We supply bike shops whose customers ride street, skate park and dirt jumps, and we have no complete bike to offer them.
We want a 20-inch freestyle BMX bike: rigid, one gear, and one rear brake worked by the right hand.

1. Volume: 20,000 a year.
2. Factory cost: 150 euros or less for the complete bike, unpacked.
3. Mass: 11.1 kg or less, ready to ride.
4. Riders weigh up to 100 kg and mostly stand. 1,000 N on the saddle, or on either pedal, must leave no lasting bend.
5. A nose-first landing puts 4,000 N straight up into the front axle. Riders also push and pull the bars with 1,000 N, shared by both hands. Nothing may bend for good or slip.
6. The front must lift easily: rear axle no more than 390 mm behind the crank axle.
7. Grips between 850 and 1,050 mm above the ground.
8. Gearing: 2.5 to 3.0 wheel turns per crank turn. After coasting, the drive must take up within 10 degrees of hub rotation.
9. At least 230 mm of clear height under the chain wheel, for ledges and kerbs.
10. Brake: at least 250 N of braking at the rear tyre for a finger pull of no more than 120 N.
11. Shops must be able to fit the spares they stock:
   - tyres 60-406 (20 x 2.4 in), clear of frame and fork by at least 3 mm
   - front wheels with a 10 mm axle, 100 mm between the fork ends
   - rear wheels with a 14 mm axle, 110 mm between the frame ends
   - pedals with 9/16 in x 20 thread, left-handed on the left
   - 25.4 mm seat posts
12. The bike lives outdoors in rain and mud, and may lie in a hot car at 70 °C. Nothing may work loose from that.

---

**Three moments that size the bike**

A 1,000 N foot on a 170 mm crank makes 170 Nm. The landing force passes 125 mm ahead of the lower headset bearing, so the steerer sees 4 kN x 125 mm = 500 Nm. The grips stand about 227 mm from the bar's clamp, so 1,000 N tries to turn the bar in the stem with 227 Nm.

**A chain wheel small enough for ledges**

I put the crank axle 310 mm above the ground. With a common 16-tooth freewheel, even the lowest gear allowed needs 40 teeth. That chain reaches 85 mm below the axle and leaves 225 mm, which is too little. With 25 teeth driving 9, the ratio is 2.78 and the lowest point is the chain guard at 56.5 mm, which leaves 253 mm.

The price is chain pull: 170 Nm / 50.7 mm = 3.35 kN.

**Nine teeth around a 14 mm axle**

Nine teeth leave no room for a screwed-on freewheel. The teeth are therefore cut on a hardened driver that carries its ratchet into the hub shell. Three 15 x 24 x 5 bearings sit centred under the chain line, with 2.6 mm of steel between them and the tooth gaps.

Three pawls work in a 45-tooth ring, so the drive takes up within 8 degrees. The hub torque is 170 x 9/25 = 61 Nm, or about 1.5 kN along each pawl, whose thrust passes 13.5 mm from the axis. Driver and ring are case-hardened 16MnCr5; the pawls are sintered steel.

**Getting the wheel in close**

The chain stays are 348 mm long, where 72 links close. Straight stays would be cheaper. Even at the 390 mm limit, though, their centre line would pass the tyre's widest place only about 30 mm from the middle, where the tyre's own side is. So the stays are bent from 22 mm tube. Open slots in the dropouts let the axle slide to tension the chain. They stop it 2 mm ahead of where the chain sets it. At 4 mm the tyre would come 1.1 mm nearer the stays, from 4.0 to 2.9 mm, which is too close; half of that leaves about 3.5.

**Steel, because of the price**

Heat-treated chromoly would allow thinner walls and help the mass. An aluminium frame would need heat treatment after welding. At 150 euros I choose S355 stock tube, TIG welded and powder coated: 32, 35 and 28 mm main tubes with 1.4 mm walls (1.25 where the seat tube is bored for the post), and gussets behind the head tube.

The steerer then needs thickness where it passes the lower bearing. Its 24 mm bore narrows to 20 there, which leaves 1,734 mm³ of section modulus: 500 Nm gives 288 MPa against a yield of 355. The 24 mm bore carried straight through would leave 1,144 mm³ and yield.

**Tall bars that must not turn**

Raising the grips with a long steerer would stand some 200 mm more of it above the upper bearing. A tall bar with a crossbar does it without that, and puts the grips at 949 mm.

The bar is 22 x 2.5 mm tube. Beside the stem, 500 N on each grip, 282 mm out, makes 141 Nm on 673 mm³, or 210 MPa; twist raises that to about 255. All 1,000 N on one grip makes 2 x 255 = 510 MPa, which would bend S355 and could throw the rider. Bar and crossbar are therefore chromoly in a weldable grade, hardened and tempered after welding to yield above 700 MPa.

Four M8 screws at 16 kN each would need a friction coefficient of 227 Nm / (2 x 64 kN x 11 mm) = 0.16 to hold a smooth bar. I don't count on that, so the bar is serrated underneath, kept free of paint there, and bites into the forged aluminium stem.

**Cranks and pedals**

The arms are 25 x 15 x 2.5 mm chromoly tube, in a weldable grade. Solid arms of that outline would weigh about 0.2 kg more each. At the boss, 1,000 N x 156 mm on about 790 mm³ gives 197 MPa, and the pedal's twist raises that to about 220.

The arms sit on a 19.05 mm spindle with 48 splines, and countersunk end screws draw them onto tight flanks. The pedal axles are toughened 42CrMo4, and the bodies are moulded in PA6-GF30.

**A brake that reaches past a 60 mm tyre**

A caliper hung above the tyre needs arms of more than 60 mm from pivot to pad, and they flex. Posts under the seat stays bring the pivot to 35 mm from the pad, and crossed arms carry the wire's pull over the tyre.

With 360 N on each pad and a friction coefficient of 0.5, the tyre is braked with 2 x 360 x 0.5 x 203/263 = 278 N. The straddle wire pulls about 100 mm from each pivot, so the brake wire needs about 235 N. That is some 86 N at the middle of the blade, before cable friction and the pull of the return springs.

**Bearings that stay put in a hot car**

Aluminium hub shells save mass but grow faster than the bearings. From 20 to 70 °C a 28 mm seat gains about 0.016 mm, so the seats are bored 0.025 tight. The bearings slide on the axles, and lock-nut collars keep each hub whole off the bike.

**What 20,000 a year pays for**

- Tubes are sawn, bent and coped from stock; the stays' rear ends are also pressed shut.
- Dropouts, fork ends and the chain wheel are blanked from plate, so most of their corners are rounded.
- Headset and crank bearing seats are finished after welding, which distorts them.
- Stem and brake arms are forged with 3.5 degrees of draft; lever parts are die-cast.
- Rims are extruded, rolled and sleeved.
- Chain, tyres, spokes, bearings, cables and screws are bought in standard sizes.

**Order of assembly**

Weld the frame, fork and bar, heat-treat the bar, and coat all three. Fit bearings and axles to the hubs, lace and true the wheels and fit the tyres, then add the driver and the collars. Fit headset, fork and stem, then the rear wheel and brake arms. Press in the crank bearings, pass the spindle, and add spacers, arms and chain. Tension the chain by the axle. Finish with front wheel, bar with lever, cable, saddle and pedals.

**Check against the brief**

- Cost: not costed, so 150 euros isn't shown; parts, tooling and labour have to be priced at 20,000 a year before release. Blanked plate and bought standard parts serve it; the bar's heat-treated chromoly costs more than stock S355 tube and works against it, as will the cable rotor and the chromoly that frame and fork must change to.
- Mass: missed. I estimate 13.3 kg, to be weighed. The thick steerer and fork legs are what the cheaper steel costs. Frame and fork must change to thinner, heat-treated chromoly; what that saves and costs, and what else must get lighter, has to be worked out.
- Saddle, 1,000 N: to be tested. The seat tube is slit for its clamp, and I estimate that an open slit would yield near 800 N. The clamp screw ties it, so it must be tight.
- Pedals, 1,000 N: to be tested. Axle (about 300 MPa against a yield of 750) and arm (about 220 against some 360 even if annealed) hold by sum; landings will load them harder.
- Landing, 4 kN: the steerer holds by sum; fork legs, front axle, frame joints and wheel are to be tested.
- Bars: the tube holds by sum, even with all 1,000 N on one grip: 510 MPa against a yield of 700. The steerer holds too: 1,000 N x 277 mm at the upper bearing makes 242 MPa against 355. The stem's grip on bar and steerer is to be tested.
- Rear axle (limit 390 mm): met, 345 mm behind the cranks and under 360 with the axle slid back.
- Grips (850 to 1,050 mm): met, 949 mm.
- Gearing (2.5 to 3.0): met, 2.78. Take-up: missed until the pawls lift further. It is 8 degrees only while no pawl skips, and their lift is only a little more than their play. A skipping pawl can throw a standing rider, so the lift must be raised; how far has to be worked out, and engagement then needs an endurance test.
- Clear height (at least 230 mm): met, 253 mm.
- Brake: to be tested, since pad and cable friction are assumed; the springs' share of the 120 N has to be worked out. A 180 N grab at the blade's end makes the pad force about 3.6 times as great, perhaps 3 times after cable friction; arms and posts need a test at that.
- Spares: axle, pedal and post sizes are met: 10 mm in 100, 14 mm in 110, 9/16 in x 20 with the left one left-handed, and 25.4 mm. A stock post needs its own saddle, as ours is pinned. Tyre clearance is met too: 4.0 mm at the chain stays as the chain sets the wheel, and about 3.5 with the axle at the very front of its slots, with some room for weld distortion.
- Weather and heat: hub seats keep about 0.009 mm of grip at 70 °C, but that tightness also takes up bearing play. A standard bearing may be 0.009 mm undersize, which leaves no grip, so the seats' tolerance has to be worked out, as has the hold of the pedals' plastic seats, which creep in heat. Water can enter the 0.5 mm gap between driver and hub shell. To be tested.

Other trade-offs: the rear tyre must be let down to pass the pads, the straddle wire doesn't unhook, and the brake cable limits how far the bars turn. A hard spin could tear the only brake's wire, so a cable rotor at the headset must let the bars spin without winding it up. How it fits there and how the cable is divided have to be worked out, and the brake test must include the rotor's friction.

You won't find the chromoly frame and fork, the higher pawl lift or the cable rotor in the model that follows. The pawls and the cable rotor hold up its release, because a rider could fall. So does the weight, which misses what you asked for.

design.py (build123d, millimetres) builds the pieces and their assembly, and ends with product, the parts list, where each made piece names the folder of its shop programs. Its other words: bodies: what moves as one, the first standing still; joins: how the copies of a body hold; joints: a tree, each at 0 in the pose drawn; flexible: thin and springy; stops: copies that meet at the end of a range; couples: gears, screws, belts and cables; followers: pushed along until they touch; rolls: how it runs on the floor; springs: their two ends; cables: drawn only; order: each copy with the way it comes from, and how far; show: about six seconds of the product at work; stands: false if it is held, hung or bolted down; along: threaded on before the wire is fixed; bends: pressed aside as the other moves; seat: steadied by a rider; in_place: wound, tied or threaded where it sits; carries: the load of its use; yearly: how many are made in a year; spec: the ratings, loads, sizes and flows of such a product. Part 1 of 3:

FILE: design.py
"""20-inch freestyle BMX bicycle: x points forward, -y is the rider's right, the rear axle is at x = 0."""
from functools import cache
from math import acos, asin, atan2, cos, degrees, hypot, pi, radians, sin, tan

from build123d import *


# Geometry
WHEEL_R, WHEELBASE, BRACKET_RISE = 263, 928, 47
HEAD_ANGLE, FORK_OFFSET, SEAT_ANGLE = 74, 35, 71.5
CRANK_L, CRANK_ANGLE = 170, -40
FRONT_HALF, REAR_HALF = 50, 55  # standard dropout spacings 100 and 110
TIGHT, HUB_TIGHT = 0.01, 0.025  # bearing seats in steel, and in the aluminium hubs, which must still grip at 70 C

# Chain 1/2 x 1/8 inch (ISO 606), 25 to 9 teeth
PITCH, ROLLER_D, LINKS, WHEEL_TEETH, COG_TEETH = 12.7, 7.75, 72, 25, 9
CHAIN_LINE, TOOTH_T, SEAT_R, COG_FLARE = 43.5, 3, 3.95, 30
TOOTH_RELIEF, TOOTH_RAMP = 0.75, 3  # the teeth taper on both sides, so that they find the links
COG_NECK = 26.8  # clears the 9.9 mm link plates of chain 081
STAY_L = 347.8  # axle to bracket, where the 72 links close
COG_R, CHAIN_WHEEL_R = (PITCH / 2 / sin(pi / n) for n in (COG_TEETH, WHEEL_TEETH))
COG_TIP, CHAIN_WHEEL_TIP = COG_R + 2.6, CHAIN_WHEEL_R + 3.3
TEETH_IN, TEETH_OUT = CHAIN_LINE - TOOTH_T / 2, CHAIN_LINE + TOOTH_T / 2

# Frame; heights count along the steering axis from the front axle, or along the seat tube from the bracket
WALL, VENT_D = 1.4, 3  # tube walls and weld vents
HEAD_D, HEAD_BORE, HEAD_LOW, HEAD_HIGH = 45, 39, 328, 442
HEAD_SEAT = 41.1  # IS41: the cartridges drop in and centre on 45 degree seats
TOP_D, TOP_AT_HEAD, TOP_AT_SEAT = 32, 409, 217
DOWN_D, DOWN_AT_HEAD = 35, 368
SEAT_D, SEAT_HIGH, SLIT_W = 28, 247, 2
SLIT_END, SLIT_END_D = 231, 4  # the slit ends in a round hole
SEAT_BORE, SEAT_BORED = 25.5, 180  # deep enough for the 25.4 post to slide right down
SHELL_D, SHELL_BORE, SHELL_HALF, SHELL_SEAT = 45, 38, 34, 41.25  # mid bottom bracket, 68 wide
CHAIN_STAY_D, SEAT_STAY_D, STAY_BEND, SEAT_STAY_RISE = 22, 20, 100, 15
CHAIN_SLOT, SEAT_SLOT, DROPOUT_T = 43, 35, 6  # where the dropout ends in each stay
STAY_TAPER = 1.2  # in diameters: the length over which a stay's end is pressed shut
STAY_VENT_AT = 60
BRIDGE_D, SEAT_BRIDGE_AT, BRIDGE_BOW = 14, 281, 5
CHAIN_BRIDGE_AT = 282
GUSSET_L, LOWER_GUSSET_L, GUSSET_WRAP, GUSSET_T = 76, 68, 100, 1.5
LUG_D, LUG_BACK, LUG_HIGH, LUG_OUT, LUG_HOLE = 14, 18.5, 239, 11, 6.6
STOP_AT, STOP_DROP, STOP_T, GUIDE_AT, GUIDE_D, GUIDE_WALL, GUIDE_L = 119, 26, 6, 388, 8, 1, 12

# Fork and headset: 1 1/8 inch threadless, IS41 cartridges
STEERER_D, STEERER_BORE, CROWN_D, CROWN_SEAT = 28.6, 24, 32, 30
CROWN_LOW, CROWN_HIGH, STEERER_HIGH = 271, 321, 483
BUTT_BORE, BUTT = 20, (310, 395)  # the wall is thicker where it passes the lower bearing
LEG_D, LEG_Y, LEG_LOW, LEG_KNEE, LEG_ANGLE, LEG_CAP_T, FORK_END_T = 28, 53, -2, 266, 55, 1.5, 5
LEG_WALL = 2
HOOK_AT, HOOK_ANGLE, HOOK_HOLE = 20, 118, 7  # the hole in the fork end that takes the safety washer
HOOK_W, HOOK_L, HOOK_R, WASHER_D, WASHER_HOLE, WASHER_T = 4.5, 4.5, 1.5, 20, 10.5, 1.5
HEADSET_BEARING, HEADSET_CONE = (30.2, 41, 7), 1.5
RING_H, COVER_HIGH, SPACER_D = 3, 451, 35
CAP_D, CAP_T, CAP_THREAD, CAP_L, CAP_HOLLOW, CAP_KEY = 34, 3.5, 25, 18, 18, 6  # M25 x 1 in the steerer

# Stem and handlebar
STEM_LOW, STEM_H, STEM_W, STEM_REACH, STEM_NOSE, STEM_TAIL = 456, 30, 46, 50, 76, -30
CLAMP_GAP, CLAMP_X, CLAMP_Y, CLAMP_SEAT, CLAMP_H = 2, 17.5, 15, 9, 16
PINCH_X, PINCH_Z, PINCH_SEAT = -20, (8.5, 21.5), 9
FORGE_DRAFT, CAST_DRAFT, MOULD_DRAFT = 3.5, 2, 1.5
BAR_D = 22
BAR_WALL, CROSSBAR_WALL = 2.5, 2
SERRATIONS, SERRATION_STEP, SERRATION_L, SERRATION_DEPTH, SERRATION_ANGLE = 17, 0.8, 40, 0.5, 60  # a straight knurl where it lies in the stem, cut and not rolled
BAR_BEND, BAR_LEAN, CROSSBAR_D, CROSSBAR_HIGH = 44, 11, 18, 158
BAR_HALF = [(0, 71, 0), (0, 148, 217), (-45, 364, 227)]
GRIP_D, GRIP_END_D, GRIP_L, PLUG_T = 29, 31, 120, 4
GRIP_RIBS, GRIP_RIB, GRIP_RIB_DEPTH = 35, 2.5, 0.5
GRIP_BORE = BAR_D - 0.8  # stretched onto the bar

# Saddle: plan as (x, half width), crown as (z, length scale, width scale), lower edge as (x, z)
POST_D, POST_BORE, POST_L, SADDLE_HIGH, SOCKET_D, SOCKET_L, SADDLE_PIN = 25.4, 20.5, 220, 343, 32, 42, 26
SOCKET_BORE, PIN_D, PIN_HOLE, PIN_ENTRY = POST_D - 0.14, 6, 5.97, 50
SADDLE_PLAN = [(121, 0), (112, 17), (85, 24), (50, 29), (15, 45), (-20, 65), (-55, 69), (-88, 48), (-103, 0)]
SADDLE_CROWN = [(0, 1.02, 1.02), (25, 1.01, 1), (45, 1, 0.97), (60, 0.97, 0.89), (70, 0.92, 0.72), (76, 0.85, 0.46), (78.5, 0.77, 0.15)]
SADDLE_TOP, SADDLE_DIP = SADDLE_CROWN[-1][0], 7
SADDLE_EDGE = [(-120, 44), (-92, 31), (-38, 8), (0, 12), (42, 32), (90, 39), (140, 44)]
FOAM_SIDE, FOAM_TOP, SADDLE_WALL, RIB_T = 6, 16, 3, 2.4

# Cranks: 19 mm (3/4 inch) spindle with 48 splines, 9/16 inch x 20 pedal threads
SPINDLE_D, SPINDLE_HALF, SPINDLE_HOLE, SPINDLE_THREAD = 19.05, 72, 23, 20
SPLINES, SPLINE_MODULE, SPLINE_ANGLE, SPLINE_FROM = 48, 0.4, 25, 50  # the splines begin inside the arm's boss
SPLINE_SHIFT = (SPINDLE_D / SPLINE_MODULE - SPLINES - 2) / 2
BOSS_BORE, BOSS_MOUTH, SPLINE_TIGHT = 17.7, 19.2, 0.01  # the end screw draws the arm onto tight flanks
CRANK_BEARING, SPACER_BORE = (SPINDLE_D, 41.275, 11.11), 19.6  # R12
BOSS_D, BOSS_OUT, ARM_W, ARM_T, ARM_R, ARM_WALL, ARM_Z, ARM_FLARE = 28, 79, 25, 15, 6, 2.5, 67, 2.5
EYE_D, EYE_IN, EYE_OUT, PEDAL_THREAD, PEDAL_PITCH = 24, 66, 85, 14.29, 1.27
DRIVE_R, DRIVE_D, DRIVE_THREAD, HAT_D = 28, 18, 13.3, 23.8  # 15/16 inch sprocket bore
WINDOW_R, SPOKE_WIDE, SPOKE_THIN = (18, 37), 19, 5
GUARD_R, GUARD_T, GUARD_STAND = (39, 56.5), 3, 4
GUARD_SCREWS, GUARD_SCREW_R, GUARD_PILOT = 6, 42, 2.3  # screwed from behind

# Pedals; lengths count outward from the crank
PEDAL_W, PEDAL_IN, PEDAL_OUT, PEDAL_T, PEDAL_BEAM, PEDAL_SLOT, STUD_H = 100, 8.5, 104, 16, 9, (9, 6), 3.5
COLLAR_D, COLLAR_L, COLLAR_FLATS = 18, 8, 15
JOURNAL_D, JOURNAL_END, JOURNAL_FILLET = 11.96, 30, 2  # runs in the bush
PEDAL_STUB, RELIEF_D, RELIEF_L, RELIEF_R = 14, 12.5, 2, 1  # the thread ends in a rounded relief
RELIEF_FROM, BUSH_AT = -RELIEF_L - (PEDAL_THREAD - RELIEF_D) / 2, COLLAR_L + JOURNAL_FILLET
BUSH, PEDAL_BEARING, PEDAL_BEARING_AT, PEDAL_ROWS, PEDAL_CAP_D = (12, 14, 12), (6, 13, 5), 80, 2, 16
PEDAL_TIGHT = 0.08  # bush and bearings also lie against shoulders

# Wheels: ISO 406 rims, 36 spokes crossed three times
TYRE_W, CASING, BEAD_R, RIM_R, RIM_IN, RIM_HALF, RIM_WALL = 60, 4, 203, 210, 194, 16.5, 2
RIM_BED, RIM_WELL, WELL_HALF, BEAD_W, BEAD_HOOK, TAPE_T = 196.5, 199.5, 5.5, 3.5, 0.6, 0.5  # the well takes the bead while the tyre is fitted
RIM_GAP, RIM_SLEEVE_ARC, RIM_SLEEVE_PLAY = 0.03, 18, 0.05  # degrees at the joint, which lies opposite the valve; glue line
TREAD_COUNT, TREAD_ROWS, TREAD_STEP, TREAD_DEPTH = 132, 11, 14, 1.5
SPOKES, SPOKE_D, FRONT_SPOKE_L, SPOKE_L, CROSSING = 36, 2, 190, 187, 60  # lengths from inside the elbow
ELBOW, ELBOW_R, SPOKE_HEAD, HEAD_LIFT = 3.9, 1.8, (3.8, 1.4), 0  # standard J-bend, 2.9 inside
SPOKE_THREAD, SPOKE_PITCH, SPOKE_THREAD_L, NIPPLE_MOUTH = 2.3, 0.454, 10, 6  # FG 2.3; the nipple's mouth is plain
NIPPLE_D, NIPPLE_L, NIPPLE_HEAD, NIPPLE_FLATS, NIPPLE_SQUARE = 4, 12, (6.4, 2), 3.3, 5
RIM_HOLE, RIM_ACCESS, VALVE_HOLE, FLANGE_HOLE, FLANGE_T, FLANGE_RIM, FLANGE_TAPER = 4.4, 7.5, 8.5, 2.6, 3, 4, 1.3
FRONT_FLANGE, REAR_FLANGE = (19.5, 31), (25, 27)  # radius of the holes, distance from the middle
VALVE_ANGLES, VALVE_TIP = (74, 79), 164
FRONT_AXLE, REAR_AXLE = (10, 155), (14, 170)
AXLE_PLAY = 0.03  # off the journals before plating, so that the bearings slide on
AXLE_KEY, AXLE_KEY_L, AXLE_PILOT_L = 5, 6, 8  # hexagon socket in each axle's left end
FRONT_BEARING, REAR_BEARING, DRIVER_BEARING = (10, 26, 8), (15, 28, 7), (15, 24, 5)
FRONT_SEAT, REAR_SEATS = 28, (-28, 12)  # the bearings' inner faces
FRONT_BORE, REAR_BORE = 19, 22
FRONT_FLATS, REAR_FLATS, FLATS_L, FLANGE_END = 15, 19, 5, 2  # the collars are lock nuts

# Freewheel: three pawls under one spring ring
RATCHET_D, RATCHET_Z, RATCHET_TEETH, RATCHET_BORE, RATCHET_TIP, RATCHET_ROOT = 40, (21, 30), 45, 33.4, 16.9, 17.8  # M40 x 1
CARRIER_D, DRIVER_Z, DRIVER_BORE, POCKET_L, POCKET_W, POCKET_R = 32, (20.5, 51), 20, 9, 3, 2.1
DRIVER_ROWS, DRIVER_SLEEVE_D = 3, 18  # three bearings, centred on the chain line
PAWLS, PAWL_AT, PAWL_R, PAWL_REACH, HEEL_L = 3, 14.3, 2, 21, 2.4
SPRING_RING_R, SPRING_RING_WIRE, SPRING_RING_WRAP, GROOVE_W = 15.35, 0.8, 340, 1.3

# U-brake under the seat stays
BRAKE_AT, BRAKE_DROP, PIVOT_D, PIVOT_BASE_D, HUB_D, HUB_L = 228, 23, 9, 14, 20, 16  # standard 9 mm posts
LIMB_W, LIMB_T, LIMB_KNEE, LIMB_TIP, TAB_T, TAB_L, PAD_SEAT_FROM = 17, 7.6, (39, 27), (60, 90), 9, 48, 24
PAD_ARM, PAD_GAP, PAD_L, PAD_H, PAD_FACE, PAD_SPACER, PAD_STUD_L, PAD_PINS = 35, 1.5, 60, 12, 8, 8, 35, (2, 38)
BACKING_T, PAD_SKIN, PAD_KEYS = 4, 1, (4, 24)  # the rubber wraps the backing and passes through two holes in it
PAD_SLOT, PAD_SLOT_W, PAD_HOLE = (31, 41), 7, 6.4  # the pad follows the rim when the axle is moved
CUP_D, CUP_R, CUP_OUT, DOME_HOLE = 12, 8, 8.5, 7.4  # domes and cups share one centre in the arm, so that the pad swivels 5 degrees
WIRE_D, WIRE_ANGLE, WIRE_OFF, WIRE_GROOVE = 1.6, 155, 3.8, (2, 1.2)  # the groove in which a washer pinches the wire
COIL_R, COIL_WIRE, COIL_PITCH, COIL_TURNS, COIL_BEND, COIL_LEG = 7.25, 2, 2.4, 2, 3.2, 4
TENSIONER_D, TENSIONER_L, TENSIONER_T, TENSIONER_FLATS = 11, 11.6, 4, 19
POST_HOLE = 15
HANGER_AT, HANGER_T, HANGER_HOLE, HANGER_SINK, WIRE_CLAMP_D, WIRE_EYE = (345, 0, 491), 2.5, 2.8, 4, 7, 8
HANGER_HOLES = [(0, 1.2), (6, -1.2), (-6, -1.2)]  # in the order of threading; staggered, so that the wire passes itself

# Brake lever; x runs out along the grip, y away from the bar
LEVER_DROOP, LEVER_W, BAND_D, LEVER_T, LEVER_SLOT = 60, 14, 30, 14, 7
LEVER_PIVOT, CABLE_Y, LEVER_NOSE, EAR_X, EAR_W = (7, 37), 57, -22, 18, 21
BLADE_T, BLADE_W, BLADE_DEEP, BLADE_HEEL, BLADE_LINE = 6.4, 12, 8, -3.5, [(19, 61), (52, 68), (85, 89)]
BLADE_WEB, BLADE_RAMP_AT, BLADE_RAMP, BLADE_FILLET = [(21, 50), (58, 67), (25, 64), (17, 66)], 16, 15, 8  # where the blade runs into its root
WIRE_NIPPLE, WIRE_SLIT, WIRE_SLIT_R = (7, 6), 2, 16  # standard barrel nipple
BARREL_D, BARREL_L, BARREL_THREAD, HOUSING_D, WIRE_HOLE = 9, 10, 14, 5, 2.2

UP = (Align.CENTER, Align.CENTER, Align.MIN)
DOWN = (Align.CENTER, Align.CENTER, Align.MAX)
RIGHT, FLIP, SAME = Rot(90, 0, 0), Rot(180, 0, 0), Location()
CUT = Mode.SUBTRACT


def spot(place, x=0, y=0, z=0):
    return (place * Pos(x, y, z)).position


def towards(a, b):
    """The place at a whose x runs to b, in the bicycle's middle plane."""
    return Pos(a) * Rot(0, -degrees(atan2(b.Z - a.Z, b.X - a.X)), 0)


def polar(r, angle):
    return Vector(r, 0).rotate(Axis.Z, angle)


def leg_at(path, x):
    """The place, with z along the tube, where a bent tube's centre line passes x."""
    a, b = next((Vector(a), Vector(b)) for a, b in zip(path, path[1:]) if a[0] <= x <= b[0])
    return Plane(a + (b - a) * (x - a.X) / (b.X - a.X), z_dir=b - a).location


def mirrored(path):
    return [(x, -y, z) for x, y, z in path]


# Where the groups lie
STAY_ANGLE = degrees(asin(BRACKET_RISE / STAY_L))
CHAIN_STAYS = Pos(0, 0, WHEEL_R) * Rot(0, -STAY_ANGLE, 0)
REAR, FRONT = Pos(0, 0, WHEEL_R) * RIGHT, Pos(WHEELBASE, 0, WHEEL_R) * RIGHT
BRACKET = Pos(spot(CHAIN_STAYS, STAY_L)) * RIGHT
STEER = Pos(FRONT.position) * Rot(0, HEAD_ANGLE - 90, 0) * Pos(-FORK_OFFSET, 0, 0)
SEAT = Pos(BRACKET.position) * Rot(0, SEAT_ANGLE - 90, 0)
CLUSTER = spot(SEAT, z=TOP_AT_SEAT)
TOP_TUBE, TOP_L = towards(CLUSTER, spot(STEER, z=TOP_AT_HEAD)), (spot(STEER, z=TOP_AT_HEAD) - CLUSTER).length
DOWN_TUBE, DOWN_L = towards(BRACKET.position, spot(STEER, z=DOWN_AT_HEAD)), (spot(STEER, z=DOWN_AT_HEAD) - BRACKET.position).length
GUSSETS = [TOP_TUBE * Pos(TOP_L, 0, 0), DOWN_TUBE * Pos(DOWN_L, 0, 0) * FLIP]
LUGS = [SEAT * Pos(-LUG_BACK, 0, LUG_HIGH) * RIGHT * side for side in (SAME, FLIP)]
SEAT_STAYS = towards(spot(REAR, y=SEAT_STAY_RISE), CLUSTER)
CHAIN_STAY = [(16, -REAR_HALF - DROPOUT_T / 2, 0), (238, -46, 0), (STAY_L - 8, -11.5, 0)]
SEAT_STAY = [(15.5, -58.5, 0), (243, -44.5, 0), ((CLUSTER - SEAT_STAYS.position).length - 5, -7.5, 0)]
BRIDGE = [(0, -36, 0), (BRIDGE_BOW, 0, 0), (0, 36, 0)]
LEG = [(0, -LEG_Y, LEG_LOW), (0, -LEG_Y, LEG_KNEE), (0, -5, LEG_KNEE + (LEG_Y - 5) / tan(radians(LEG_ANGLE)))]
BAR = mirrored(BAR_HALF[::-1]) + BAR_HALF
STEM = STEER * Pos(0, 0, STEM_LOW)
BAR_Z = STEM_H + CLAMP_GAP / 2
HANDLEBAR = STEM * Pos(STEM_REACH, 0, BAR_Z) * Rot(0, 90 - HEAD_ANGLE - BAR_LEAN, 0)
GRIPS = [HANDLEBAR * Plane(end, z_dir=Vector(knee) - Vector(end)).location for end, knee in (BAR[:2], BAR[:-3:-1])]
OUTWARD = (GRIPS[0].position - spot(GRIPS[0], z=1)).normalized()
LEVER = Plane(spot(GRIPS[0], z=GRIP_L + LEVER_W / 2 + 1), OUTWARD, Vector(0, 0, 1) - OUTWARD * OUTWARD.Z).location * Rot(-LEVER_DROOP, 0, 0)
SADDLE = SEAT * Pos(0, 0, SADDLE_HIGH)
CRANKS = [BRACKET * Rot(0, 0, CRANK_ANGLE) * side for side in (SAME, Rot(0, 180, 0))]
ARM = Pos(0, 0, ARM_Z) * Rot(0, -ARM_FLARE, 0)
PEDALS = [Pos(spot(crank, CRANK_L, 0, EYE_OUT)) * RIGHT * side for crank, side in zip(CRANKS, (SAME, FLIP))]
WHEELS = [axle * Rot(0, 0, angle) for axle, angle in zip((FRONT, REAR), VALVE_ANGLES)]
PIVOT_Y = -leg_at(SEAT_STAY, BRAKE_AT).position.Y
PIVOTS = [SEAT_STAYS * Pos(BRAKE_AT, y, -BRAKE_DROP) for y in (-PIVOT_Y, PIVOT_Y)]
BRAKE_ARMS = [PIVOTS[0], PIVOTS[1] * FLIP]
BRAKE_SWING = degrees(asin(PAD_GAP / PAD_ARM))  # until the pads touch
PAD_T = PIVOT_Y - CUP_OUT - PAD_SPACER - BACKING_T - PAD_GAP - RIM_HALF
PAD_SEATS = [arm * Pos(-PAD_ARM, 0, 0) * RIGHT for arm in BRAKE_ARMS]  # z points away from the rim
PAD_TURN = (SEAT_STAYS.inverse() * towards(REAR.position, PAD_SEATS[0].position)).orientation.Y
HANDS = (-1, 1)
PAD_STUDS = [seat * Rot(0, BRAKE_SWING, 0) * Rot(0, 0, hand * PAD_TURN) for seat, hand in zip(PAD_SEATS, HANDS)]  # swivelled so that the pads meet the rim squarely
PADS = [stud * Pos(0, 0, -CUP_OUT - PAD_SPACER) for stud in PAD_STUDS]
PIVOT_END = -HUB_L / 2 - 0.3
COIL_HOLE = (-hypot(COIL_R, COIL_BEND), 0)
COIL_TURN = degrees(atan2(COIL_BEND, COIL_R))  # how far a leg stands past the coil's end
BARRELS = [TOP_TUBE * Pos(STOP_AT + STOP_T, 0, -STOP_DROP) * Rot(0, 90, 0), LEVER * Pos(LEVER_NOSE, CABLE_Y, 0) * Rot(0, -90, 0)]
HANGER = towards(Vector(HANGER_AT), spot(TOP_TUBE, STOP_AT, 0, -STOP_DROP)) * Rot(0, 90, 0)

# The chain's runs, in pitches, and the turn of the cog that meets its rollers
CHAIN_TILT = degrees(asin((CHAIN_WHEEL_R - COG_R) / STAY_L))
CHAIN_RUN, CHAIN_WRAP = STAY_L * cos(radians(CHAIN_TILT)) / PITCH, WHEEL_TEETH * (0.5 + CHAIN_TILT / 180)
CHAIN_PHASE = (CHAIN_RUN + (90 + CHAIN_TILT + STAY_ANGLE - CRANK_ANGLE) * WHEEL_TEETH / 360) % 1
DRIVER = REAR * Rot(0, 0, STAY_ANGLE + 90 + CHAIN_TILT - CHAIN_PHASE * 360 / COG_TEETH)
PAWL_PLACES = [DRIVER * Rot(0, 0, k * 360 / PAWLS) * Pos(0, PAWL_AT, DRIVER_Z[0]) for k in range(PAWLS)]
GROOVE_Z = DRIVER_Z[0] + HEEL_L - GROOVE_W


# Features that many pieces share; notch and hole cut the part that is being built, the others return a body
def turned(*outline):
    """A body of revolution about z from (diameter, z) corners."""
    with BuildPart() as body:
        with BuildSketch(Plane.XZ):
            Polygon(*[(d / 2, z) for d, z in outline], align=None)
        revolve(axis=Axis.Z)
    return body.part


def sleeve(bore, outside, low, high):
    return turned((bore, low), (outside, low), (outside, high), (bore, high))

def tube(path, d, wall, bend=0):
    with BuildPart() as body:
        with BuildLine() as line:
            FilletPolyline(*path, radius=bend) if bend else Line(*path)
        with BuildSketch(Plane(path[0], z_dir=Vector(path[1]) - Vector(path[0]))):
            Circle(d / 2)
            Circle(d / 2 - wall, mode=CUT)
        sweep(path=line.wire())
    return body.part


def notch(own, mate, d):
    """Copes the tube at own to the tube of diameter d that runs along z of mate."""
    add(own.inverse() * mate * Solid.make_cylinder(d / 2, 1200, Plane.XY.offset(-600)), mode=CUT)


def hole(at, way, d, depth, point=False):
    """A hole from at along way; point: it ends in a 118 degree drill's cone."""
    tip = depth + d / 2 * tan(radians(31)) * point
    add(Plane(at, z_dir=way).location * turned((0, 0), (d, 0), (d, depth), (0, tip)), mode=CUT)


def hexagon(flats, low, high):
    with BuildPart() as body:
        with BuildSketch(Plane.XY.offset(low)):
            RegularPolygon(flats / 2, 6, major_radius=False)
        extrude(amount=high - low)
    return body.part


def drafted(plan, parting, low, high, draft):
    """The plan, raised and sunk from the parting with draft."""
    with BuildPart() as body:
        for end, face in ((high, plan.face()), (low, -plan.face())):
            if end != parting:
                extrude(Pos(0, 0, parting) * face, amount=abs(end - parting), taper=draft)
    return body.part

def bow(line, wide, high, draft):
    """A bar along the arc through three points, with round ends and edges, drafted from z = 0."""
    arc, lean = Edge.make_three_point_arc(*line), wide / 2 - high / 2 * tan(radians(draft))
    start, end = (Plane(arc @ t, (arc % t).cross(Vector(0, 0, 1))).location for t in (0, 1))
    with BuildSketch(Plane.XZ) as section:
        Polygon((-wide / 2, 0), (-lean, -high / 2), (lean, -high / 2), (wide / 2, 0), (lean, high / 2), (-lean, high / 2), align=None)
        fillet(section.vertices().filter_by(lambda v: abs(v.Y) > 1), 1.8)
    with BuildPart() as tip:
        revolve(section.sketch.face().split(Plane.YZ), Axis.Z, 180)
    with BuildPart() as body:
        sweep(start * section.sketch, path=arc)
        add([start * Rot(0, 0, 180) * tip.part, end * tip.part])
    return body.part


# Frame
def make_head_tube():
    _, outside, deep = HEADSET_BEARING
    cone = outside - 2 * HEADSET_CONE
    length = HEAD_HIGH - HEAD_LOW
    with BuildPart() as head:
        add(sleeve(HEAD_BORE, HEAD_D, 0, length))
        with Locations(SAME, Pos(0, 0, length) * FLIP):
            add(turned((0, 0), (HEAD_SEAT, 0), (HEAD_SEAT, deep - (HEAD_SEAT - cone) / 2), (cone, deep), (0, deep)), mode=CUT)
        for z in (TOP_AT_HEAD, DOWN_AT_HEAD - 6):  # vents into the top and down tubes
            hole((-HEAD_D, 0, z - HEAD_LOW), (1, 0, 0), 2 * VENT_D, HEAD_D)
    return head.part


def make_top_tube():
    with BuildPart() as top:
        add(tube([(1, 0, 0), (TOP_L - 10, 0, 0)], TOP_D, WALL))
        notch(TOP_TUBE, SEAT, SEAT_D)
        notch(TOP_TUBE, STEER, HEAD_D)
    return top.part


def make_down_tube():
    with BuildPart() as down:
        add(tube([(14, 0, 0), (DOWN_L - 9, 0, 0)], DOWN_D, WALL))
        notch(DOWN_TUBE, BRACKET, SHELL_D)
        notch(DOWN_TUBE, SEAT, SEAT_D)
        notch(DOWN_TUBE, STEER, HEAD_D)
    return down.part


def make_seat_tube():
    with BuildPart() as seat:
        add(sleeve(SEAT_D - 2 * WALL, SEAT_D, 17, SEAT_HIGH))
        hole((0, 0, SEAT_HIGH), (0, 0, -1), SEAT_BORE, SEAT_BORED)
        notch(SEAT, BRACKET, SHELL_D)
        hole((SEAT_D, 0, TOP_AT_SEAT - 4), (-1, 0, 0), 2 * VENT_D, SEAT_D)
        hole((-SEAT_D, 0, SLIT_END), (1, 0, 0), SLIT_END_D, SEAT_D)
        with Locations((0, 0, SLIT_END)):
            Box(SEAT_D, SLIT_W, SEAT_HIGH - SLIT_END, align=(Align.MAX, Align.CENTER, Align.MIN), mode=CUT)
    return seat.part


def make_bracket_shell():
    with BuildPart() as shell:
        add(sleeve(SHELL_BORE, SHELL_D, -SHELL_HALF, SHELL_HALF))
        for side in (1, -1):
            hole((0, 0, side * SHELL_HALF), (0, 0, -side), SHELL_SEAT, CRANK_BEARING[2])
        hole(polar(SHELL_D, 180 - SEAT_ANGLE), polar(-1, 180 - SEAT_ANGLE), 2 * VENT_D, SHELL_D)  # drains the seat tube
    return shell.part


def pressed(d, wide, thick, length):
    """Runs from a flat at z = 0 to a round of diameter d."""
    marks = [quarter + step for quarter in range(0, 360, 90) for step in (-2, 2)]
    ring = Wire([Edge.make_circle(d / 2, Plane.XY.offset(length), start, end) for start, end in zip(marks, marks[1:] + [marks[0] + 360])])
    with BuildSketch() as flat:
        RectangleRounded(wide, thick, thick / 10)
    return Solid.make_loft([flat.wire(), ring], ruled=True)


def stay(path, d, slot_end):
    """A bent stay whose end is pressed shut and then slotted, so that both prongs lie closed on the dropout."""
    side, taper, wide = 1 if path[0][1] > 0 else -1, STAY_TAPER * d, pi * (d - WALL) / 2 + WALL
    end = Plane(path[0], (0, 0, 1), Vector(path[1]) - Vector(path[0])).location
    with BuildPart() as body:
        add(end * pressed(d, wide, 2 * WALL, taper))
        add(end * pressed(d - 2 * WALL, wide - 2 * WALL, 0.1, taper), mode=CUT)
        add(tube([spot(end, z=taper), *path[1:]], d, WALL, STAY_BEND))
        with BuildSketch():
            with Locations((slot_end / 2, side * (REAR_HALF + DROPOUT_T / 2))):
                SlotCenterToCenter(slot_end, DROPOUT_T)
        extrude(amount=d, both=True, mode=CUT)
        hole(leg_at(path, STAY_VENT_AT).position, (0, -side, 0), VENT_D, d)
    return body.part


def make_chain_stay():
    with BuildPart() as body:
        add(stay(CHAIN_STAY, CHAIN_STAY_D, CHAIN_SLOT))
        notch(CHAIN_STAYS, BRACKET, SHELL_D)
    return body.part


def make_right_seat_stay():
    with BuildPart() as body:
        add(stay(SEAT_STAY, SEAT_STAY_D, SEAT_SLOT))
        notch(SEAT_STAYS, SEAT, SEAT_D)
    return body.part


def make_left_seat_stay():
    return mirror(make_right_seat_stay(), Plane.XZ)


def make_dropout():
    with BuildPart() as plate:
        with BuildSketch() as outline:
            Polygon((-19, -19), (13, -19), (44, -7), (40.5, 18), (34, 28), (16, 48.5), (-19, 15), align=None)
            fillet(outline.vertices().filter_by(lambda v: v.X < 15), 8)
            fillet(outline.vertices().filter_by(lambda v: v.X > 15), 3)
            with Locations((-17, 0)):  # the axle slides in here to tension the chain, and stops 2 ahead, where the tyre still clears the stays
                SlotCenterToCenter(38, REAR_AXLE[0] + 0.3, mode=CUT)
        extrude(amount=DROPOUT_T)
    return plate.part


def make_seat_stay_bridge():
    with BuildPart() as bridge:
        add(tube(BRIDGE, BRIDGE_D, WALL, STAY_BEND))
        for path in (SEAT_STAY, mirrored(SEAT_STAY)):
            notch(Pos(SEAT_BRIDGE_AT, 0, 0), leg_at(path, SEAT_BRIDGE_AT), SEAT_STAY_D)
        hole((BRIDGE_BOW - 1, 0, -BRIDGE_D), (0, 0, 1), VENT_D, BRIDGE_D)
    return bridge.part


def make_chain_stay_bridge():
    half = -leg_at(CHAIN_STAY, CHAIN_BRIDGE_AT).position.Y - 5
    with BuildPart() as bridge:
        add(tube([(0, -half, 0), (0, half, 0)], BRIDGE_D, WALL))
        for path in (CHAIN_STAY, mirrored(CHAIN_STAY)):
            notch(Pos(CHAIN_BRIDGE_AT, 0, 0), leg_at(path, CHAIN_BRIDGE_AT), CHAIN_STAY_D)
        hole((0, 0, -BRIDGE_D), (0, 0, 1), VENT_D, BRIDGE_D)
    return bridge.part


def gusset(place, d, length):
    """A tongue on the tube of diameter d; x = 0 at the steering axis."""
    with BuildSketch() as plan:
        with Locations((-length / 2, 0)):
            SlotOverall(length, d * sin(radians(GUSSET_WRAP / 2)))
    skin = (Rot(0, 90, 0) * Cylinder(d / 2, 3 * length)).faces().filter_by(GeomType.CYLINDER)[0] & extrude(plan.sketch, d)
    with BuildPart() as tongue:
        thicken(skin, amount=GUSSET_T)
        notch(place, STEER, HEAD_D)
    return tongue.part


def make_gusset():
    return gusset(GUSSETS[0], TOP_D, GUSSET_L)


def make_lower_gusset():
    return gusset(GUSSETS[1], DOWN_D, LOWER_GUSSET_L)


def make_seat_clamp_lug():
    """One on each side of the seat tube's slit."""
    with BuildPart() as lug:
        add(sleeve(LUG_HOLE, LUG_D, SLIT_W / 2, LUG_OUT))
        notch(LUGS[0], SEAT, SEAT_D)
    return lug.part


def make_cable_stop():
    with BuildPart() as stop:
        with BuildSketch() as outline:
            Circle(6.5)
            Rectangle(STOP_DROP - 12, 8, align=(Align.MAX, Align.CENTER))
            with Locations((-STOP_DROP, 0)):
                Circle(TOP_D / 2, mode=CUT)
            fillet(outline.vertices().filter_by(lambda v: -7 < v.X < 0), 2)
            Circle(3, mode=CUT)  # M6 for the barrel adjuster
        extrude(amount=-STOP_T)
    return stop.part


def make_cable_guide():
    return tube([(0, 0, 0), (GUIDE_L, 0, 0)], GUIDE_D, GUIDE_WALL)


def brake_post_blank():
    shoulder, top, stud = HUB_L / 2 + 0.1, BRAKE_DROP - 6.5, PIVOT_D - 0.1
    return turned((0, PIVOT_END), (stud, PIVOT_END), (stud, shoulder), (PIVOT_BASE_D, shoulder), (PIVOT_BASE_D, top), (0, top))


def make_brake_post():
    with BuildPart() as post:
        add(brake_post_blank())
        notch(Pos(0, 0, -BRAKE_DROP), Rot(0, 90, 0), SEAT_STAY_D)
        hole((0, 0, PIVOT_END), (0, 0, 1), 6, POST_HOLE - 3)  # M6
        hole((0, 0, PIVOT_END), (0, 0, 1), 5, POST_HOLE, point=True)
    return post.part


# Fork and headset
def make_steerer():
    seat, stem, race = CROWN_SEAT + 0.08, STEERER_D - 0.05, HEAD_LOW + 2
    with BuildPart() as steerer:
        add(turned((BUTT_BORE, CROWN_LOW), (CROWN_D, CROWN_LOW), (CROWN_D, CROWN_HIGH), (seat, CROWN_HIGH), (seat, race), (stem, race + 2),
                   (stem, STEERER_HIGH - 0.5), (stem - 1, STEERER_HIGH), (BUTT_BORE, STEERER_HIGH)))
        hole((0, 0, CROWN_LOW), (0, 0, 1), STEERER_BORE, BUTT[0] - CROWN_LOW, point=True)
        hole((0, 0, STEERER_HIGH), (0, 0, -1), STEERER_BORE, STEERER_HIGH - BUTT[1], point=True)
        hole((0, 0, STEERER_HIGH), (0, 0, -1), CAP_THREAD, CAP_L)
    return steerer.part


def make_fork_leg():
    with BuildPart() as leg:
        add(tube(LEG, LEG_D, LEG_WALL, 2 * LEG_D))
        notch(SAME, SAME, CROWN_D)
    return leg.part


def make_leg_cap():
    """Closes the foot of a leg; the hole vents and drains it."""
    return sleeve(VENT_D, LEG_D, -LEG_CAP_T, 0)


def make_fork_end():
    """Stands on the front of its leg; the axle is at the origin."""
    back = LEG_D / 2 - FORK_OFFSET
    with BuildPart() as plate:
        with BuildSketch() as outline:
            Polygon((back, LEG_LOW), (-12, -13), (14, -13), (14, 11), (back + 4, 42), (back, 42), align=None)
            fillet(outline.vertices().filter_by(lambda v: v.X > back + 1), 6)
            with Locations((0, -10)):
                SlotCenterToCenter(20, FRONT_AXLE[0] + 0.4, rotation=90, mode=CUT)
            with Locations(polar(HOOK_AT, HOOK_ANGLE)):
                Circle(HOOK_HOLE / 2, mode=CUT)
        extrude(amount=FORK_END_T)
    return plate.part


def washer_outline(reach):
    with BuildSketch() as outline:
        Circle(WASHER_D / 2)
        Rectangle(reach, HOOK_W, align=(Align.MIN, Align.CENTER))
        fillet(outline.vertices().filter_by(lambda v: v.X < WASHER_D / 2 and abs(v.Y) > 1), 3)
        Circle(WASHER_HOLE / 2, mode=CUT)
    return outline.sketch


def make_front_washer():
    """Safety washer: its hook in the fork end keeps the wheel in if the nuts come loose."""
    with BuildPart() as washer:
        extrude(washer_outline(WASHER_D * 3 / 4), amount=WASHER_T)
        with BuildLine() as line:
            FilletPolyline((WASHER_D * 3 / 4, 0, WASHER_T / 2), (HOOK_AT, 0, WASHER_T / 2), (HOOK_AT, 0, -HOOK_L), radius=HOOK_R + WASHER_T / 2)
        with BuildSketch(Plane.XY.offset(-HOOK_L)):
            with Locations((HOOK_AT, 0)):
                Rectangle(WASHER_T, HOOK_W)
        sweep(path=line.wire())
    return washer.part


def make_crown_race():
    cone, high = HEADSET_BEARING[0] + 2 * HEADSET_CONE, HEAD_LOW - CROWN_HIGH
    return turned((CROWN_SEAT, 0), (HEAD_D - 3, 0), (HEAD_D - 0.5, 1.2), (HEAD_D - 0.5, high - 0.5), (cone, high - 0.5), (cone, high), (cone - 2, high + 1), (CROWN_SEAT, high + 1))


def make_compression_ring():
    """Wedges between steerer and upper bearing."""
    bore, _, deep = HEADSET_BEARING
    cone = bore + 2 * HEADSET_CONE
    with BuildPart() as ring:
        add(turned((STEERER_D, -deep), (bore, -deep), (bore, -HEADSET_CONE), (cone, 0), (cone, RING_H), (STEERER_D, RING_H)))
        Box(cone, SLIT_W, 3 * deep, align=(Align.MIN, Align.CENTER, Align.CENTER), mode=CUT)
    return ring.part


def make_headset_cover():
    high, room = COVER_HIGH - HEAD_HIGH, HEADSET_BEARING[0] + 2 * HEADSET_CONE + 1
    return turned((room, 0.5), (HEAD_D - 0.5, 0.5), (HEAD_D - 0.5, high - 2), (HEAD_D - 4.5, high), (STEERER_D + 0.1, high), (STEERER_D + 0.1, RING_H), (room, RING_H))


def make_headset_spacer():
    return sleeve(STEERER_D + 0.1, SPACER_D, 0, STEM_LOW - COVER_HIGH)


def make_top_cap():
    with BuildPart() as cap:
        add(turned((0, -CAP_L), (CAP_THREAD - 2, -CAP_L), (CAP_THREAD, 1 - CAP_L), (CAP_THREAD, -3), (CAP_THREAD - 2, -3), (CAP_THREAD - 2, 0),
                   (CAP_D, 0), (CAP_D, CAP_T - 1), (CAP_D - 2, CAP_T), (0, CAP_T)))
        hole((0, 0, -CAP_L), (0, 0, 1), CAP_HOLLOW, CAP_L - 4)
        add(hexagon(CAP_KEY, -CAP_L, CAP_T), mode=CUT)
    return cap.part


# Stem, handlebar and grips
CLAMP_HOLES = [(x, y) for x in (-CLAMP_X, CLAMP_X) for y in (-CLAMP_Y, CLAMP_Y)]


def stem_forging():
    with BuildSketch() as plan:
        Circle(STEM_W / 2 - 1.5)
        RectangleRounded(-STEM_TAIL, 31, 4, align=(Align.MAX, Align.CENTER))
        Polygon((0, -17), (26, -STEM_W / 2), (STEM_NOSE, -STEM_W / 2), (STEM_NOSE, STEM_W / 2), (26, STEM_W / 2), (0, 17), align=None)
        fillet(plan.vertices().group_by(Axis.X)[-1], 8)
        fillet(plan.vertices().filter_by(lambda v: -STEM_W / 2 < v.X < 30), 8)
        with Locations((STEM_NOSE + 2, 0)):
            Circle(6, mode=CUT)
    with BuildPart() as forging:
        add(drafted(plan.sketch, STEM_H, 0, STEM_H, FORGE_DRAFT))
        slope = Plane((22, 0, 0), (1, 0, 0), (0, 0, 1)).rotated((0, -16, 0))
        split(bisect_by=slope, keep=Keep.TOP)
        with BuildSketch(slope.offset(-1)):  # flute between the two ribs
            with Locations((40, 0)):
                SlotOverall(64, 15)
        extrude(amount=5, taper=35, mode=CUT)
        fillet(forging.edges().filter_by(lambda e: abs(slope.to_local_coords(e.center()).Z - 4) < 0.01), 2)
    return forging.part


def make_stem():
    with BuildPart() as stem:
        add(stem_forging())
        hole((0, 0, 0), (0, 0, 1), STEERER_D, STEM_H)
        hole((STEM_REACH, -STEM_W, BAR_Z), (0, 1, 0), BAR_D, 2 * STEM_W)
        for x, y in CLAMP_HOLES:
            hole((STEM_REACH + x, y, STEM_H), (0, 0, -1), 8, STEM_H)  # M8
        for z, side in zip(PINCH_Z, (1, -1)):  # one pinch screw from each side
            hole((PINCH_X, 0, z), (0, side, 0), 8, STEM_W)  # M8
            hole((PINCH_X, 0, z), (0, -side, 0), 8.5, STEM_W)
            hole((PINCH_X, -side * PINCH_SEAT, z), (0, -side, 0), 13.5, STEM_W)
        Box(-STEM_TAIL, CLAMP_GAP, STEM_H, align=(Align.MAX, Align.CENTER, Align.MIN), mode=CUT)
    return stem.part


def stem_cap_forging():
    with BuildSketch() as plan:
        RectangleRounded(2 * (STEM_NOSE - STEM_REACH), STEM_W - 2, 8)
        with GridLocations(2 * (STEM_NOSE - STEM_REACH + 2), 0, 2, 1):
            Circle(6, mode=CUT)
    with BuildPart() as forging:
        add(drafted(plan.sketch, 0, 0, CLAMP_H + 1, FORGE_DRAFT))
        with Locations(Pos(0, 0, CLAMP_H - 45) * RIGHT):  # crowned over the bar
            Cylinder(45, STEM_W, mode=Mode.INTERSECT)
        fillet(forging.faces().sort_by(Axis.Z)[-1].edges(), 2)
    return forging.part


def make_stem_cap():
    with BuildPart() as cap:
        add(stem_cap_forging())
        hole((0, -STEM_W, -CLAMP_GAP / 2), (0, 1, 0), BAR_D, 2 * STEM_W)
        for x, y in CLAMP_HOLES:
            hole((x, y, 0), (0, 0, 1), 8.5, CLAMP_H)
            hole((x, y, CLAMP_SEAT), (0, 0, 1), 15, CLAMP_H)
    return cap.part


SERRATION_ROOTS = [(x, (BAR_D**2 / 4 - x**2) ** 0.5 - SERRATION_DEPTH) for x in ((k - SERRATIONS // 2) * SERRATION_STEP for k in range(SERRATIONS))]


def make_handlebar():
    """The serrations are masked from the paint, and bite into the stem."""
    high = 2 * SERRATION_DEPTH
    groove = extrude(Pos(0, 0, high) * SlotCenterToCenter(SERRATION_L, 2 * high * tan(radians(SERRATION_ANGLE / 2)), rotation=90), -high + 0.02, taper=SERRATION_ANGLE / 2)
    with BuildPart() as bar:
        add(tube(BAR, BAR_D, BAR_WALL, BAR_BEND))
        with Locations(*[FLIP * Pos(x, 0, z) for x, z in SERRATION_ROOTS]):
            add(groove, mode=CUT)
    return bar.part


def make_crossbar():
    (_, y0, _), (_, y1, z1) = BAR_HALF[:2]
    half = y0 + (y1 - y0) * CROSSBAR_HIGH / z1
    with BuildPart() as bar:
        add(tube([(0, 4 - half, 0), (0, half - 4, 0)], CROSSBAR_D, CROSSBAR_WALL))
        for side in (1, -1):
            notch(SAME, Plane((0, side * half, 0), z_dir=(0, side * (y1 - y0), z1)).location, BAR_D)
        hole((0, 0, -CROSSBAR_D), (0, 0, 1), VENT_D, CROSSBAR_D)
    return bar.part


def make_grip():
    root, last = GRIP_D - 2 * GRIP_RIB_DEPTH, GRIP_L - 12
    ribs = [corner for z in (last - k * GRIP_RIB for k in range(GRIP_RIBS, 0, -1)) for corner in ((GRIP_D, z - GRIP_RIB_DEPTH), (root, z), (GRIP_D, z + GRIP_RIB_DEPTH))]
    with BuildPart() as grip:
        add(turned((GRIP_BORE, 0), (GRIP_END_D, 0), (GRIP_END_D, 14), (GRIP_D, 18), *ribs, (GRIP_D, last), (GRIP_END_D, GRIP_L - 9), (GRIP_END_D, GRIP_L), (GRIP_BORE, GRIP_L)))
        fillet(grip.edges().filter_by(GeomType.CIRCLE).group_by(Edge.length)[-1], 0.8)
        with Locations((0, 0, GRIP_L - 6)):
            Torus(GRIP_END_D / 2 + 0.1, 0.7, mode=CUT)
    return grip.part


def make_bar_plug():
    bore = BAR_D - 2 * BAR_WALL + 0.4  # squeezed into the bar, with two barbs
    barbs = [corner for z in (5, 10) for corner in ((bore, z), (bore + 0.6, z + 0.5), (bore, z + 3.5))]
    with BuildPart() as plug:
        add(turned((3, -PLUG_T), (GRIP_END_D - 5, -PLUG_T), (GRIP_END_D - 0.55, 2 - PLUG_T), (GRIP_END_D - 0.5, 0), (bore, 0), *barbs, (bore - 1, 16),
                   (bore - 4, 16), (bore - 4.8, -2), (3, -2)))
    return plug.part

# Saddle
def saddle_form(side, top):
    """The saddle's smooth body, drawn in by side and down by top."""
    half = [(x - side * x / hypot(x, w), w - side * (w > 0) * (0.5 + 0.5 * (abs(x) < 100))) for x, w in SADDLE_PLAN]
    plan = half + [(x, -w) for x, w in half[-2:0:-1]]
    rings = [[Vector(x * long, w * wide, z - top - SADDLE_DIP * (z / SADDLE_TOP) ** 2 * (1 - (x * long / 90) ** 2)) for x, w in plan] for z, long, wide in SADDLE_CROWN]
    wires = [Wire([Edge.make_spline(ring, periodic=True, parameters=list(range(len(plan) + 1)))]) for ring in rings]
    return Solid(Shell([*Shell.make_loft(wires).faces(), Face(wires[0]), Face.make_surface(wires[-1])])).fix()


def under_saddle(lift=0):
    """All that lies below the saddle's lower edge."""
    with BuildPart() as under:
        with BuildSketch(Plane.XZ):
            with BuildLine():
                edge = Spline(*[(x, z + lift) for x, z in SADDLE_EDGE])
                Polyline(edge @ 1, (SADDLE_EDGE[-1][0], -40), (SADDLE_EDGE[0][0], -40), edge @ 0)
            make_face()
        extrude(amount=100, both=True)
    return under.part

def make_saddle_pad():
    with BuildPart() as pad:
        add(saddle_form(0, 0))
        add(saddle_form(FOAM_SIDE, FOAM_TOP), mode=CUT)
        add(under_saddle(), mode=CUT)
    return pad.part


def saddle_socket():
    """The post's socket with its ribs, reaching up through the shell."""
    high = SADDLE_TOP
    with BuildPart() as socket:
        Cone(SOCKET_D / 2, SOCKET_D / 2 + high * tan(radians(0.8)), high, align=UP)
        for angle, reach, rise in ((0, 66, 40), (30, 38, 40), (-30, 38, 40), (180, 70, 32), (140, 62, 30), (-140, 62, 30)):
            lean = RIB_T / 2 - high * tan(radians(0.6))
            rib = [Wire.make_polygon([(13, -t, z), (x, -t, z), (x, t, z), (13, t, z)]) for x, t, z in
                   ((SOCKET_D / 2 + 1, lean + 0.3, 4), (0.55 * reach, lean + 0.3 + 0.007 * rise, 0.7 * rise), (reach, lean + 0.3 + 0.011 * rise, rise), (reach + 2, RIB_T / 2 + 0.3, high))]
            add(Rot(0, 0, angle) * Solid.make_loft(rib, ruled=True))
    return socket.part


@cache
def saddle_room():
    """The hollow under the shell, less socket and ribs."""
    return saddle_form(FOAM_SIDE + SADDLE_WALL, FOAM_TOP + SADDLE_WALL) - saddle_socket()


def saddle_bore():
    """Cored with draft, and narrower above the post."""
    roof = SADDLE_TOP - SADDLE_DIP - FOAM_TOP - SADDLE_WALL - 1
    return turned((0, -1), (SOCKET_BORE - 0.05, -1), (SOCKET_BORE - 0.9, SOCKET_L), (POST_D - 2, SOCKET_L), (POST_D - 2.6, roof), (0, roof))


def make_saddle_shell():
    with BuildPart() as shell:
        add(saddle_form(FOAM_SIDE, FOAM_TOP))
        add(under_saddle(1) - saddle_socket(), mode=CUT)
        add(saddle_room(), mode=CUT)
        add(saddle_bore(), mode=CUT)
        hole((0, 0, 0), (0, 0, 1), SOCKET_BORE, SOCKET_L)
        hole((0, 0, 0), (0, 0, 1), PIN_D, SADDLE_TOP)  # the sprue is drilled out, which vents the foam
        hole((0, -PIN_ENTRY, SADDLE_PIN), (0, 1, 0), PIN_D, PIN_ENTRY + SOCKET_D / 2 + 2)
    return shell.part


def make_seat_post():
    low, d = SOCKET_L - POST_L, POST_D - 0.05
    with BuildPart() as post:
        add(turned((POST_BORE, low), (d - 1, low), (d, low + 1), (d, SOCKET_L - 1), (d - 0.6, SOCKET_L), (POST_BORE, SOCKET_L)))
        hole((0, -POST_D, SADDLE_PIN), (0, 1, 0), PIN_HOLE, 2 * POST_D)
    return post.part


# Cranks and chain
def spline_outline(root_d, tip_d, tight=0):
    """Corners of the 48 involute splines; tight makes each thinner, for the arm."""
    def half(r):
        pitch, here = radians(SPLINE_ANGLE), acos(min(1, SPLINES * SPLINE_MODULE / 2 * cos(radians(SPLINE_ANGLE)) / r))
        return degrees((pi / 2 + 2 * SPLINE_SHIFT * tan(pitch)) / SPLINES + tan(pitch) - pitch - tan(here) + here - tight / 2 / r)
    flank = [root_d / 2, 8.95, 9.25, tip_d / 2]
    return [polar(r, k * 360 / SPLINES + side * half(r)) for k in range(SPLINES) for side in (-1, 1) for r in flank[::-side]]


def spindle_blank():
    half = [(SPINDLE_D, SPINDLE_HALF - 2), (SPINDLE_D - 2, SPINDLE_HALF), (0, SPINDLE_HALF)]
    with BuildPart() as blank:
        add(turned(*half, *[(d, -z) for d, z in half[::-1]]))
        for side in (1, -1):
            hole((0, 0, side * SPINDLE_HALF), (0, 0, -side), 10, SPINDLE_THREAD)  # M10
            hole((0, 0, side * SPINDLE_HALF), (0, 0, -side), 8.5, SPINDLE_HOLE, point=True)
    return blank.part


def make_spindle():
    with BuildPart() as spindle:
        add(spindle_blank())
        with BuildSketch(Plane.XY.offset(SPLINE_FROM), Plane.XY.offset(-SPINDLE_HALF)):  # the grooves run out over 5 more, under the boss's plain mouth
            Circle(SPINDLE_D)
            Polygon(*spline_outline(SPINDLE_D - 4.5 * SPLINE_MODULE, SPINDLE_D + 0.02), align=None, mode=CUT)
        extrude(amount=SPINDLE_HALF - SPLINE_FROM, mode=CUT)
    return spindle.part


def make_bearing_spacer():
    return sleeve(SPACER_BORE, 22, CRANK_BEARING[2] - SHELL_HALF, SHELL_HALF - CRANK_BEARING[2])


def make_cone_spacer():
    bore, low = SPINDLE_D + 0.1, SHELL_HALF + 0.6
    return turned((bore, SHELL_HALF), (25, SHELL_HALF), (25, low), (37, low), (37, low + 1), (30, TEETH_IN), (HAT_D - 0.1, TEETH_IN), (HAT_D - 0.1, TEETH_OUT), (bore, TEETH_OUT))


def spindle_boss_blank():
    return turned((BOSS_MOUTH, TEETH_OUT), (BOSS_D, TEETH_OUT), (BOSS_D, BOSS_OUT - 1), (BOSS_D - 2, BOSS_OUT), (22.4, BOSS_OUT), (BOSS_BORE, BOSS_OUT - (22.4 - BOSS_BORE) / 2),
                  (BOSS_BORE, SPLINE_FROM + 1), (BOSS_MOUTH, SPLINE_FROM))


BOSS_SPLINES = spline_outline(BOSS_BORE - 0.04, BOSS_MOUTH - 0.04, SPLINE_TIGHT)


def make_spindle_boss():
    with BuildPart() as boss:
        add(spindle_boss_blank())
        with BuildSketch(Plane.XY.offset(TEETH_OUT)):
            Polygon(*BOSS_SPLINES, align=None)
        extrude(amount=BOSS_OUT - TEETH_OUT, mode=CUT)
    return boss.part


def make_crank_tube():
    with BuildPart() as arm:
        with BuildSketch(Plane.YZ.offset(5)):
            RectangleRounded(ARM_W, ARM_T, ARM_R)
            offset(amount=-ARM_WALL, mode=CUT)
        extrude(amount=CRANK_L - 9)
        notch(ARM, SAME, BOSS_D)
        notch(ARM, Pos(CRANK_L, 0, 0), EYE_D)
        hole((CRANK_L / 2, 0, -ARM_T), (0, 0, 1), VENT_D, ARM_T)
    return arm.part


def make_pedal_eye():
    """Right-hand thread on the right arm, left-hand on the left."""
    return turned((PEDAL_THREAD, EYE_IN), (EYE_D - 1, EYE_IN), (EYE_D, EYE_IN + 0.5), (EYE_D, EYE_OUT - 0.5), (EYE_D - 1, EYE_OUT), (PEDAL_THREAD, EYE_OUT))


DRIVE_L = ARM_Z + DRIVE_R * tan(radians(ARM_FLARE)) - ARM_T / 2 / cos(radians(ARM_FLARE)) - TEETH_OUT


def make_drive_lug():
    with BuildPart() as lug:
        add(sleeve(8.5, DRIVE_D, 0, 2 * DRIVE_L))
        hole((0, 0, 0), (0, 0, 1), 10, DRIVE_THREAD)  # M10
        split(bisect_by=Plane(Pos(0, 0, DRIVE_L) * Rot(0, -ARM_FLARE, 0)), keep=Keep.BOTTOM)
    return lug.part


def teeth(count, pitch_r, height, flare):
    """A sprocket's outline: roller seats whose flanks open by flare degrees."""
    foot, reach = polar(SEAT_R, 90 + flare), polar(8, flare)
    with BuildSketch() as outline:
        Circle(pitch_r + height)
        with PolarLocations(pitch_r, count):
            Circle(SEAT_R, mode=CUT)
            Polygon((foot.X, -foot.Y), (foot.X + reach.X, -foot.Y - reach.Y), foot + reach, foot, align=None, mode=CUT)
    return outline.sketch


def tooth_sides(tip_r, low):
    """The (diameter, z) corners of a row of teeth that tapers toward its tips."""
    ramp, high = 2 * (tip_r - TOOTH_RAMP), low + TOOTH_T
    return (ramp, low), (2 * tip_r, low + TOOTH_RELIEF), (2 * tip_r, high - TOOTH_RELIEF), (ramp, high)


def chain_wheel_blank():
    with BuildSketch() as windows:
        Circle(WINDOW_R[1])
        Circle(WINDOW_R[0], mode=CUT)
        for width, start in ((SPOKE_WIDE, 0), (SPOKE_THIN, 60)):
            with PolarLocations(WINDOW_R[1] / 2, 3, start):
                Rectangle(WINDOW_R[1] + 2, width, mode=CUT)
        fillet(windows.vertices(), 2.5)
    with BuildPart() as wheel:
        with BuildSketch():
            add(teeth(WHEEL_TEETH, CHAIN_WHEEL_R, CHAIN_WHEEL_TIP - CHAIN_WHEEL_R, 22))
            add(windows.sketch, mode=CUT)
            Circle(HAT_D / 2, mode=CUT)
            with Locations((DRIVE_R, 0)):
                Circle(5.1, mode=CUT)
            with PolarLocations(GUARD_SCREW_R, GUARD_SCREWS):
                Circle(1.6, mode=CUT)
        extrude(amount=TOOTH_T)
    return wheel.part


def make_chain_wheel():
    with BuildPart() as wheel:
        add(chain_wheel_blank())
        add(turned((0, 0), *tooth_sides(CHAIN_WHEEL_TIP, 0), (0, TOOTH_T)), mode=Mode.INTERSECT)
    return wheel.part
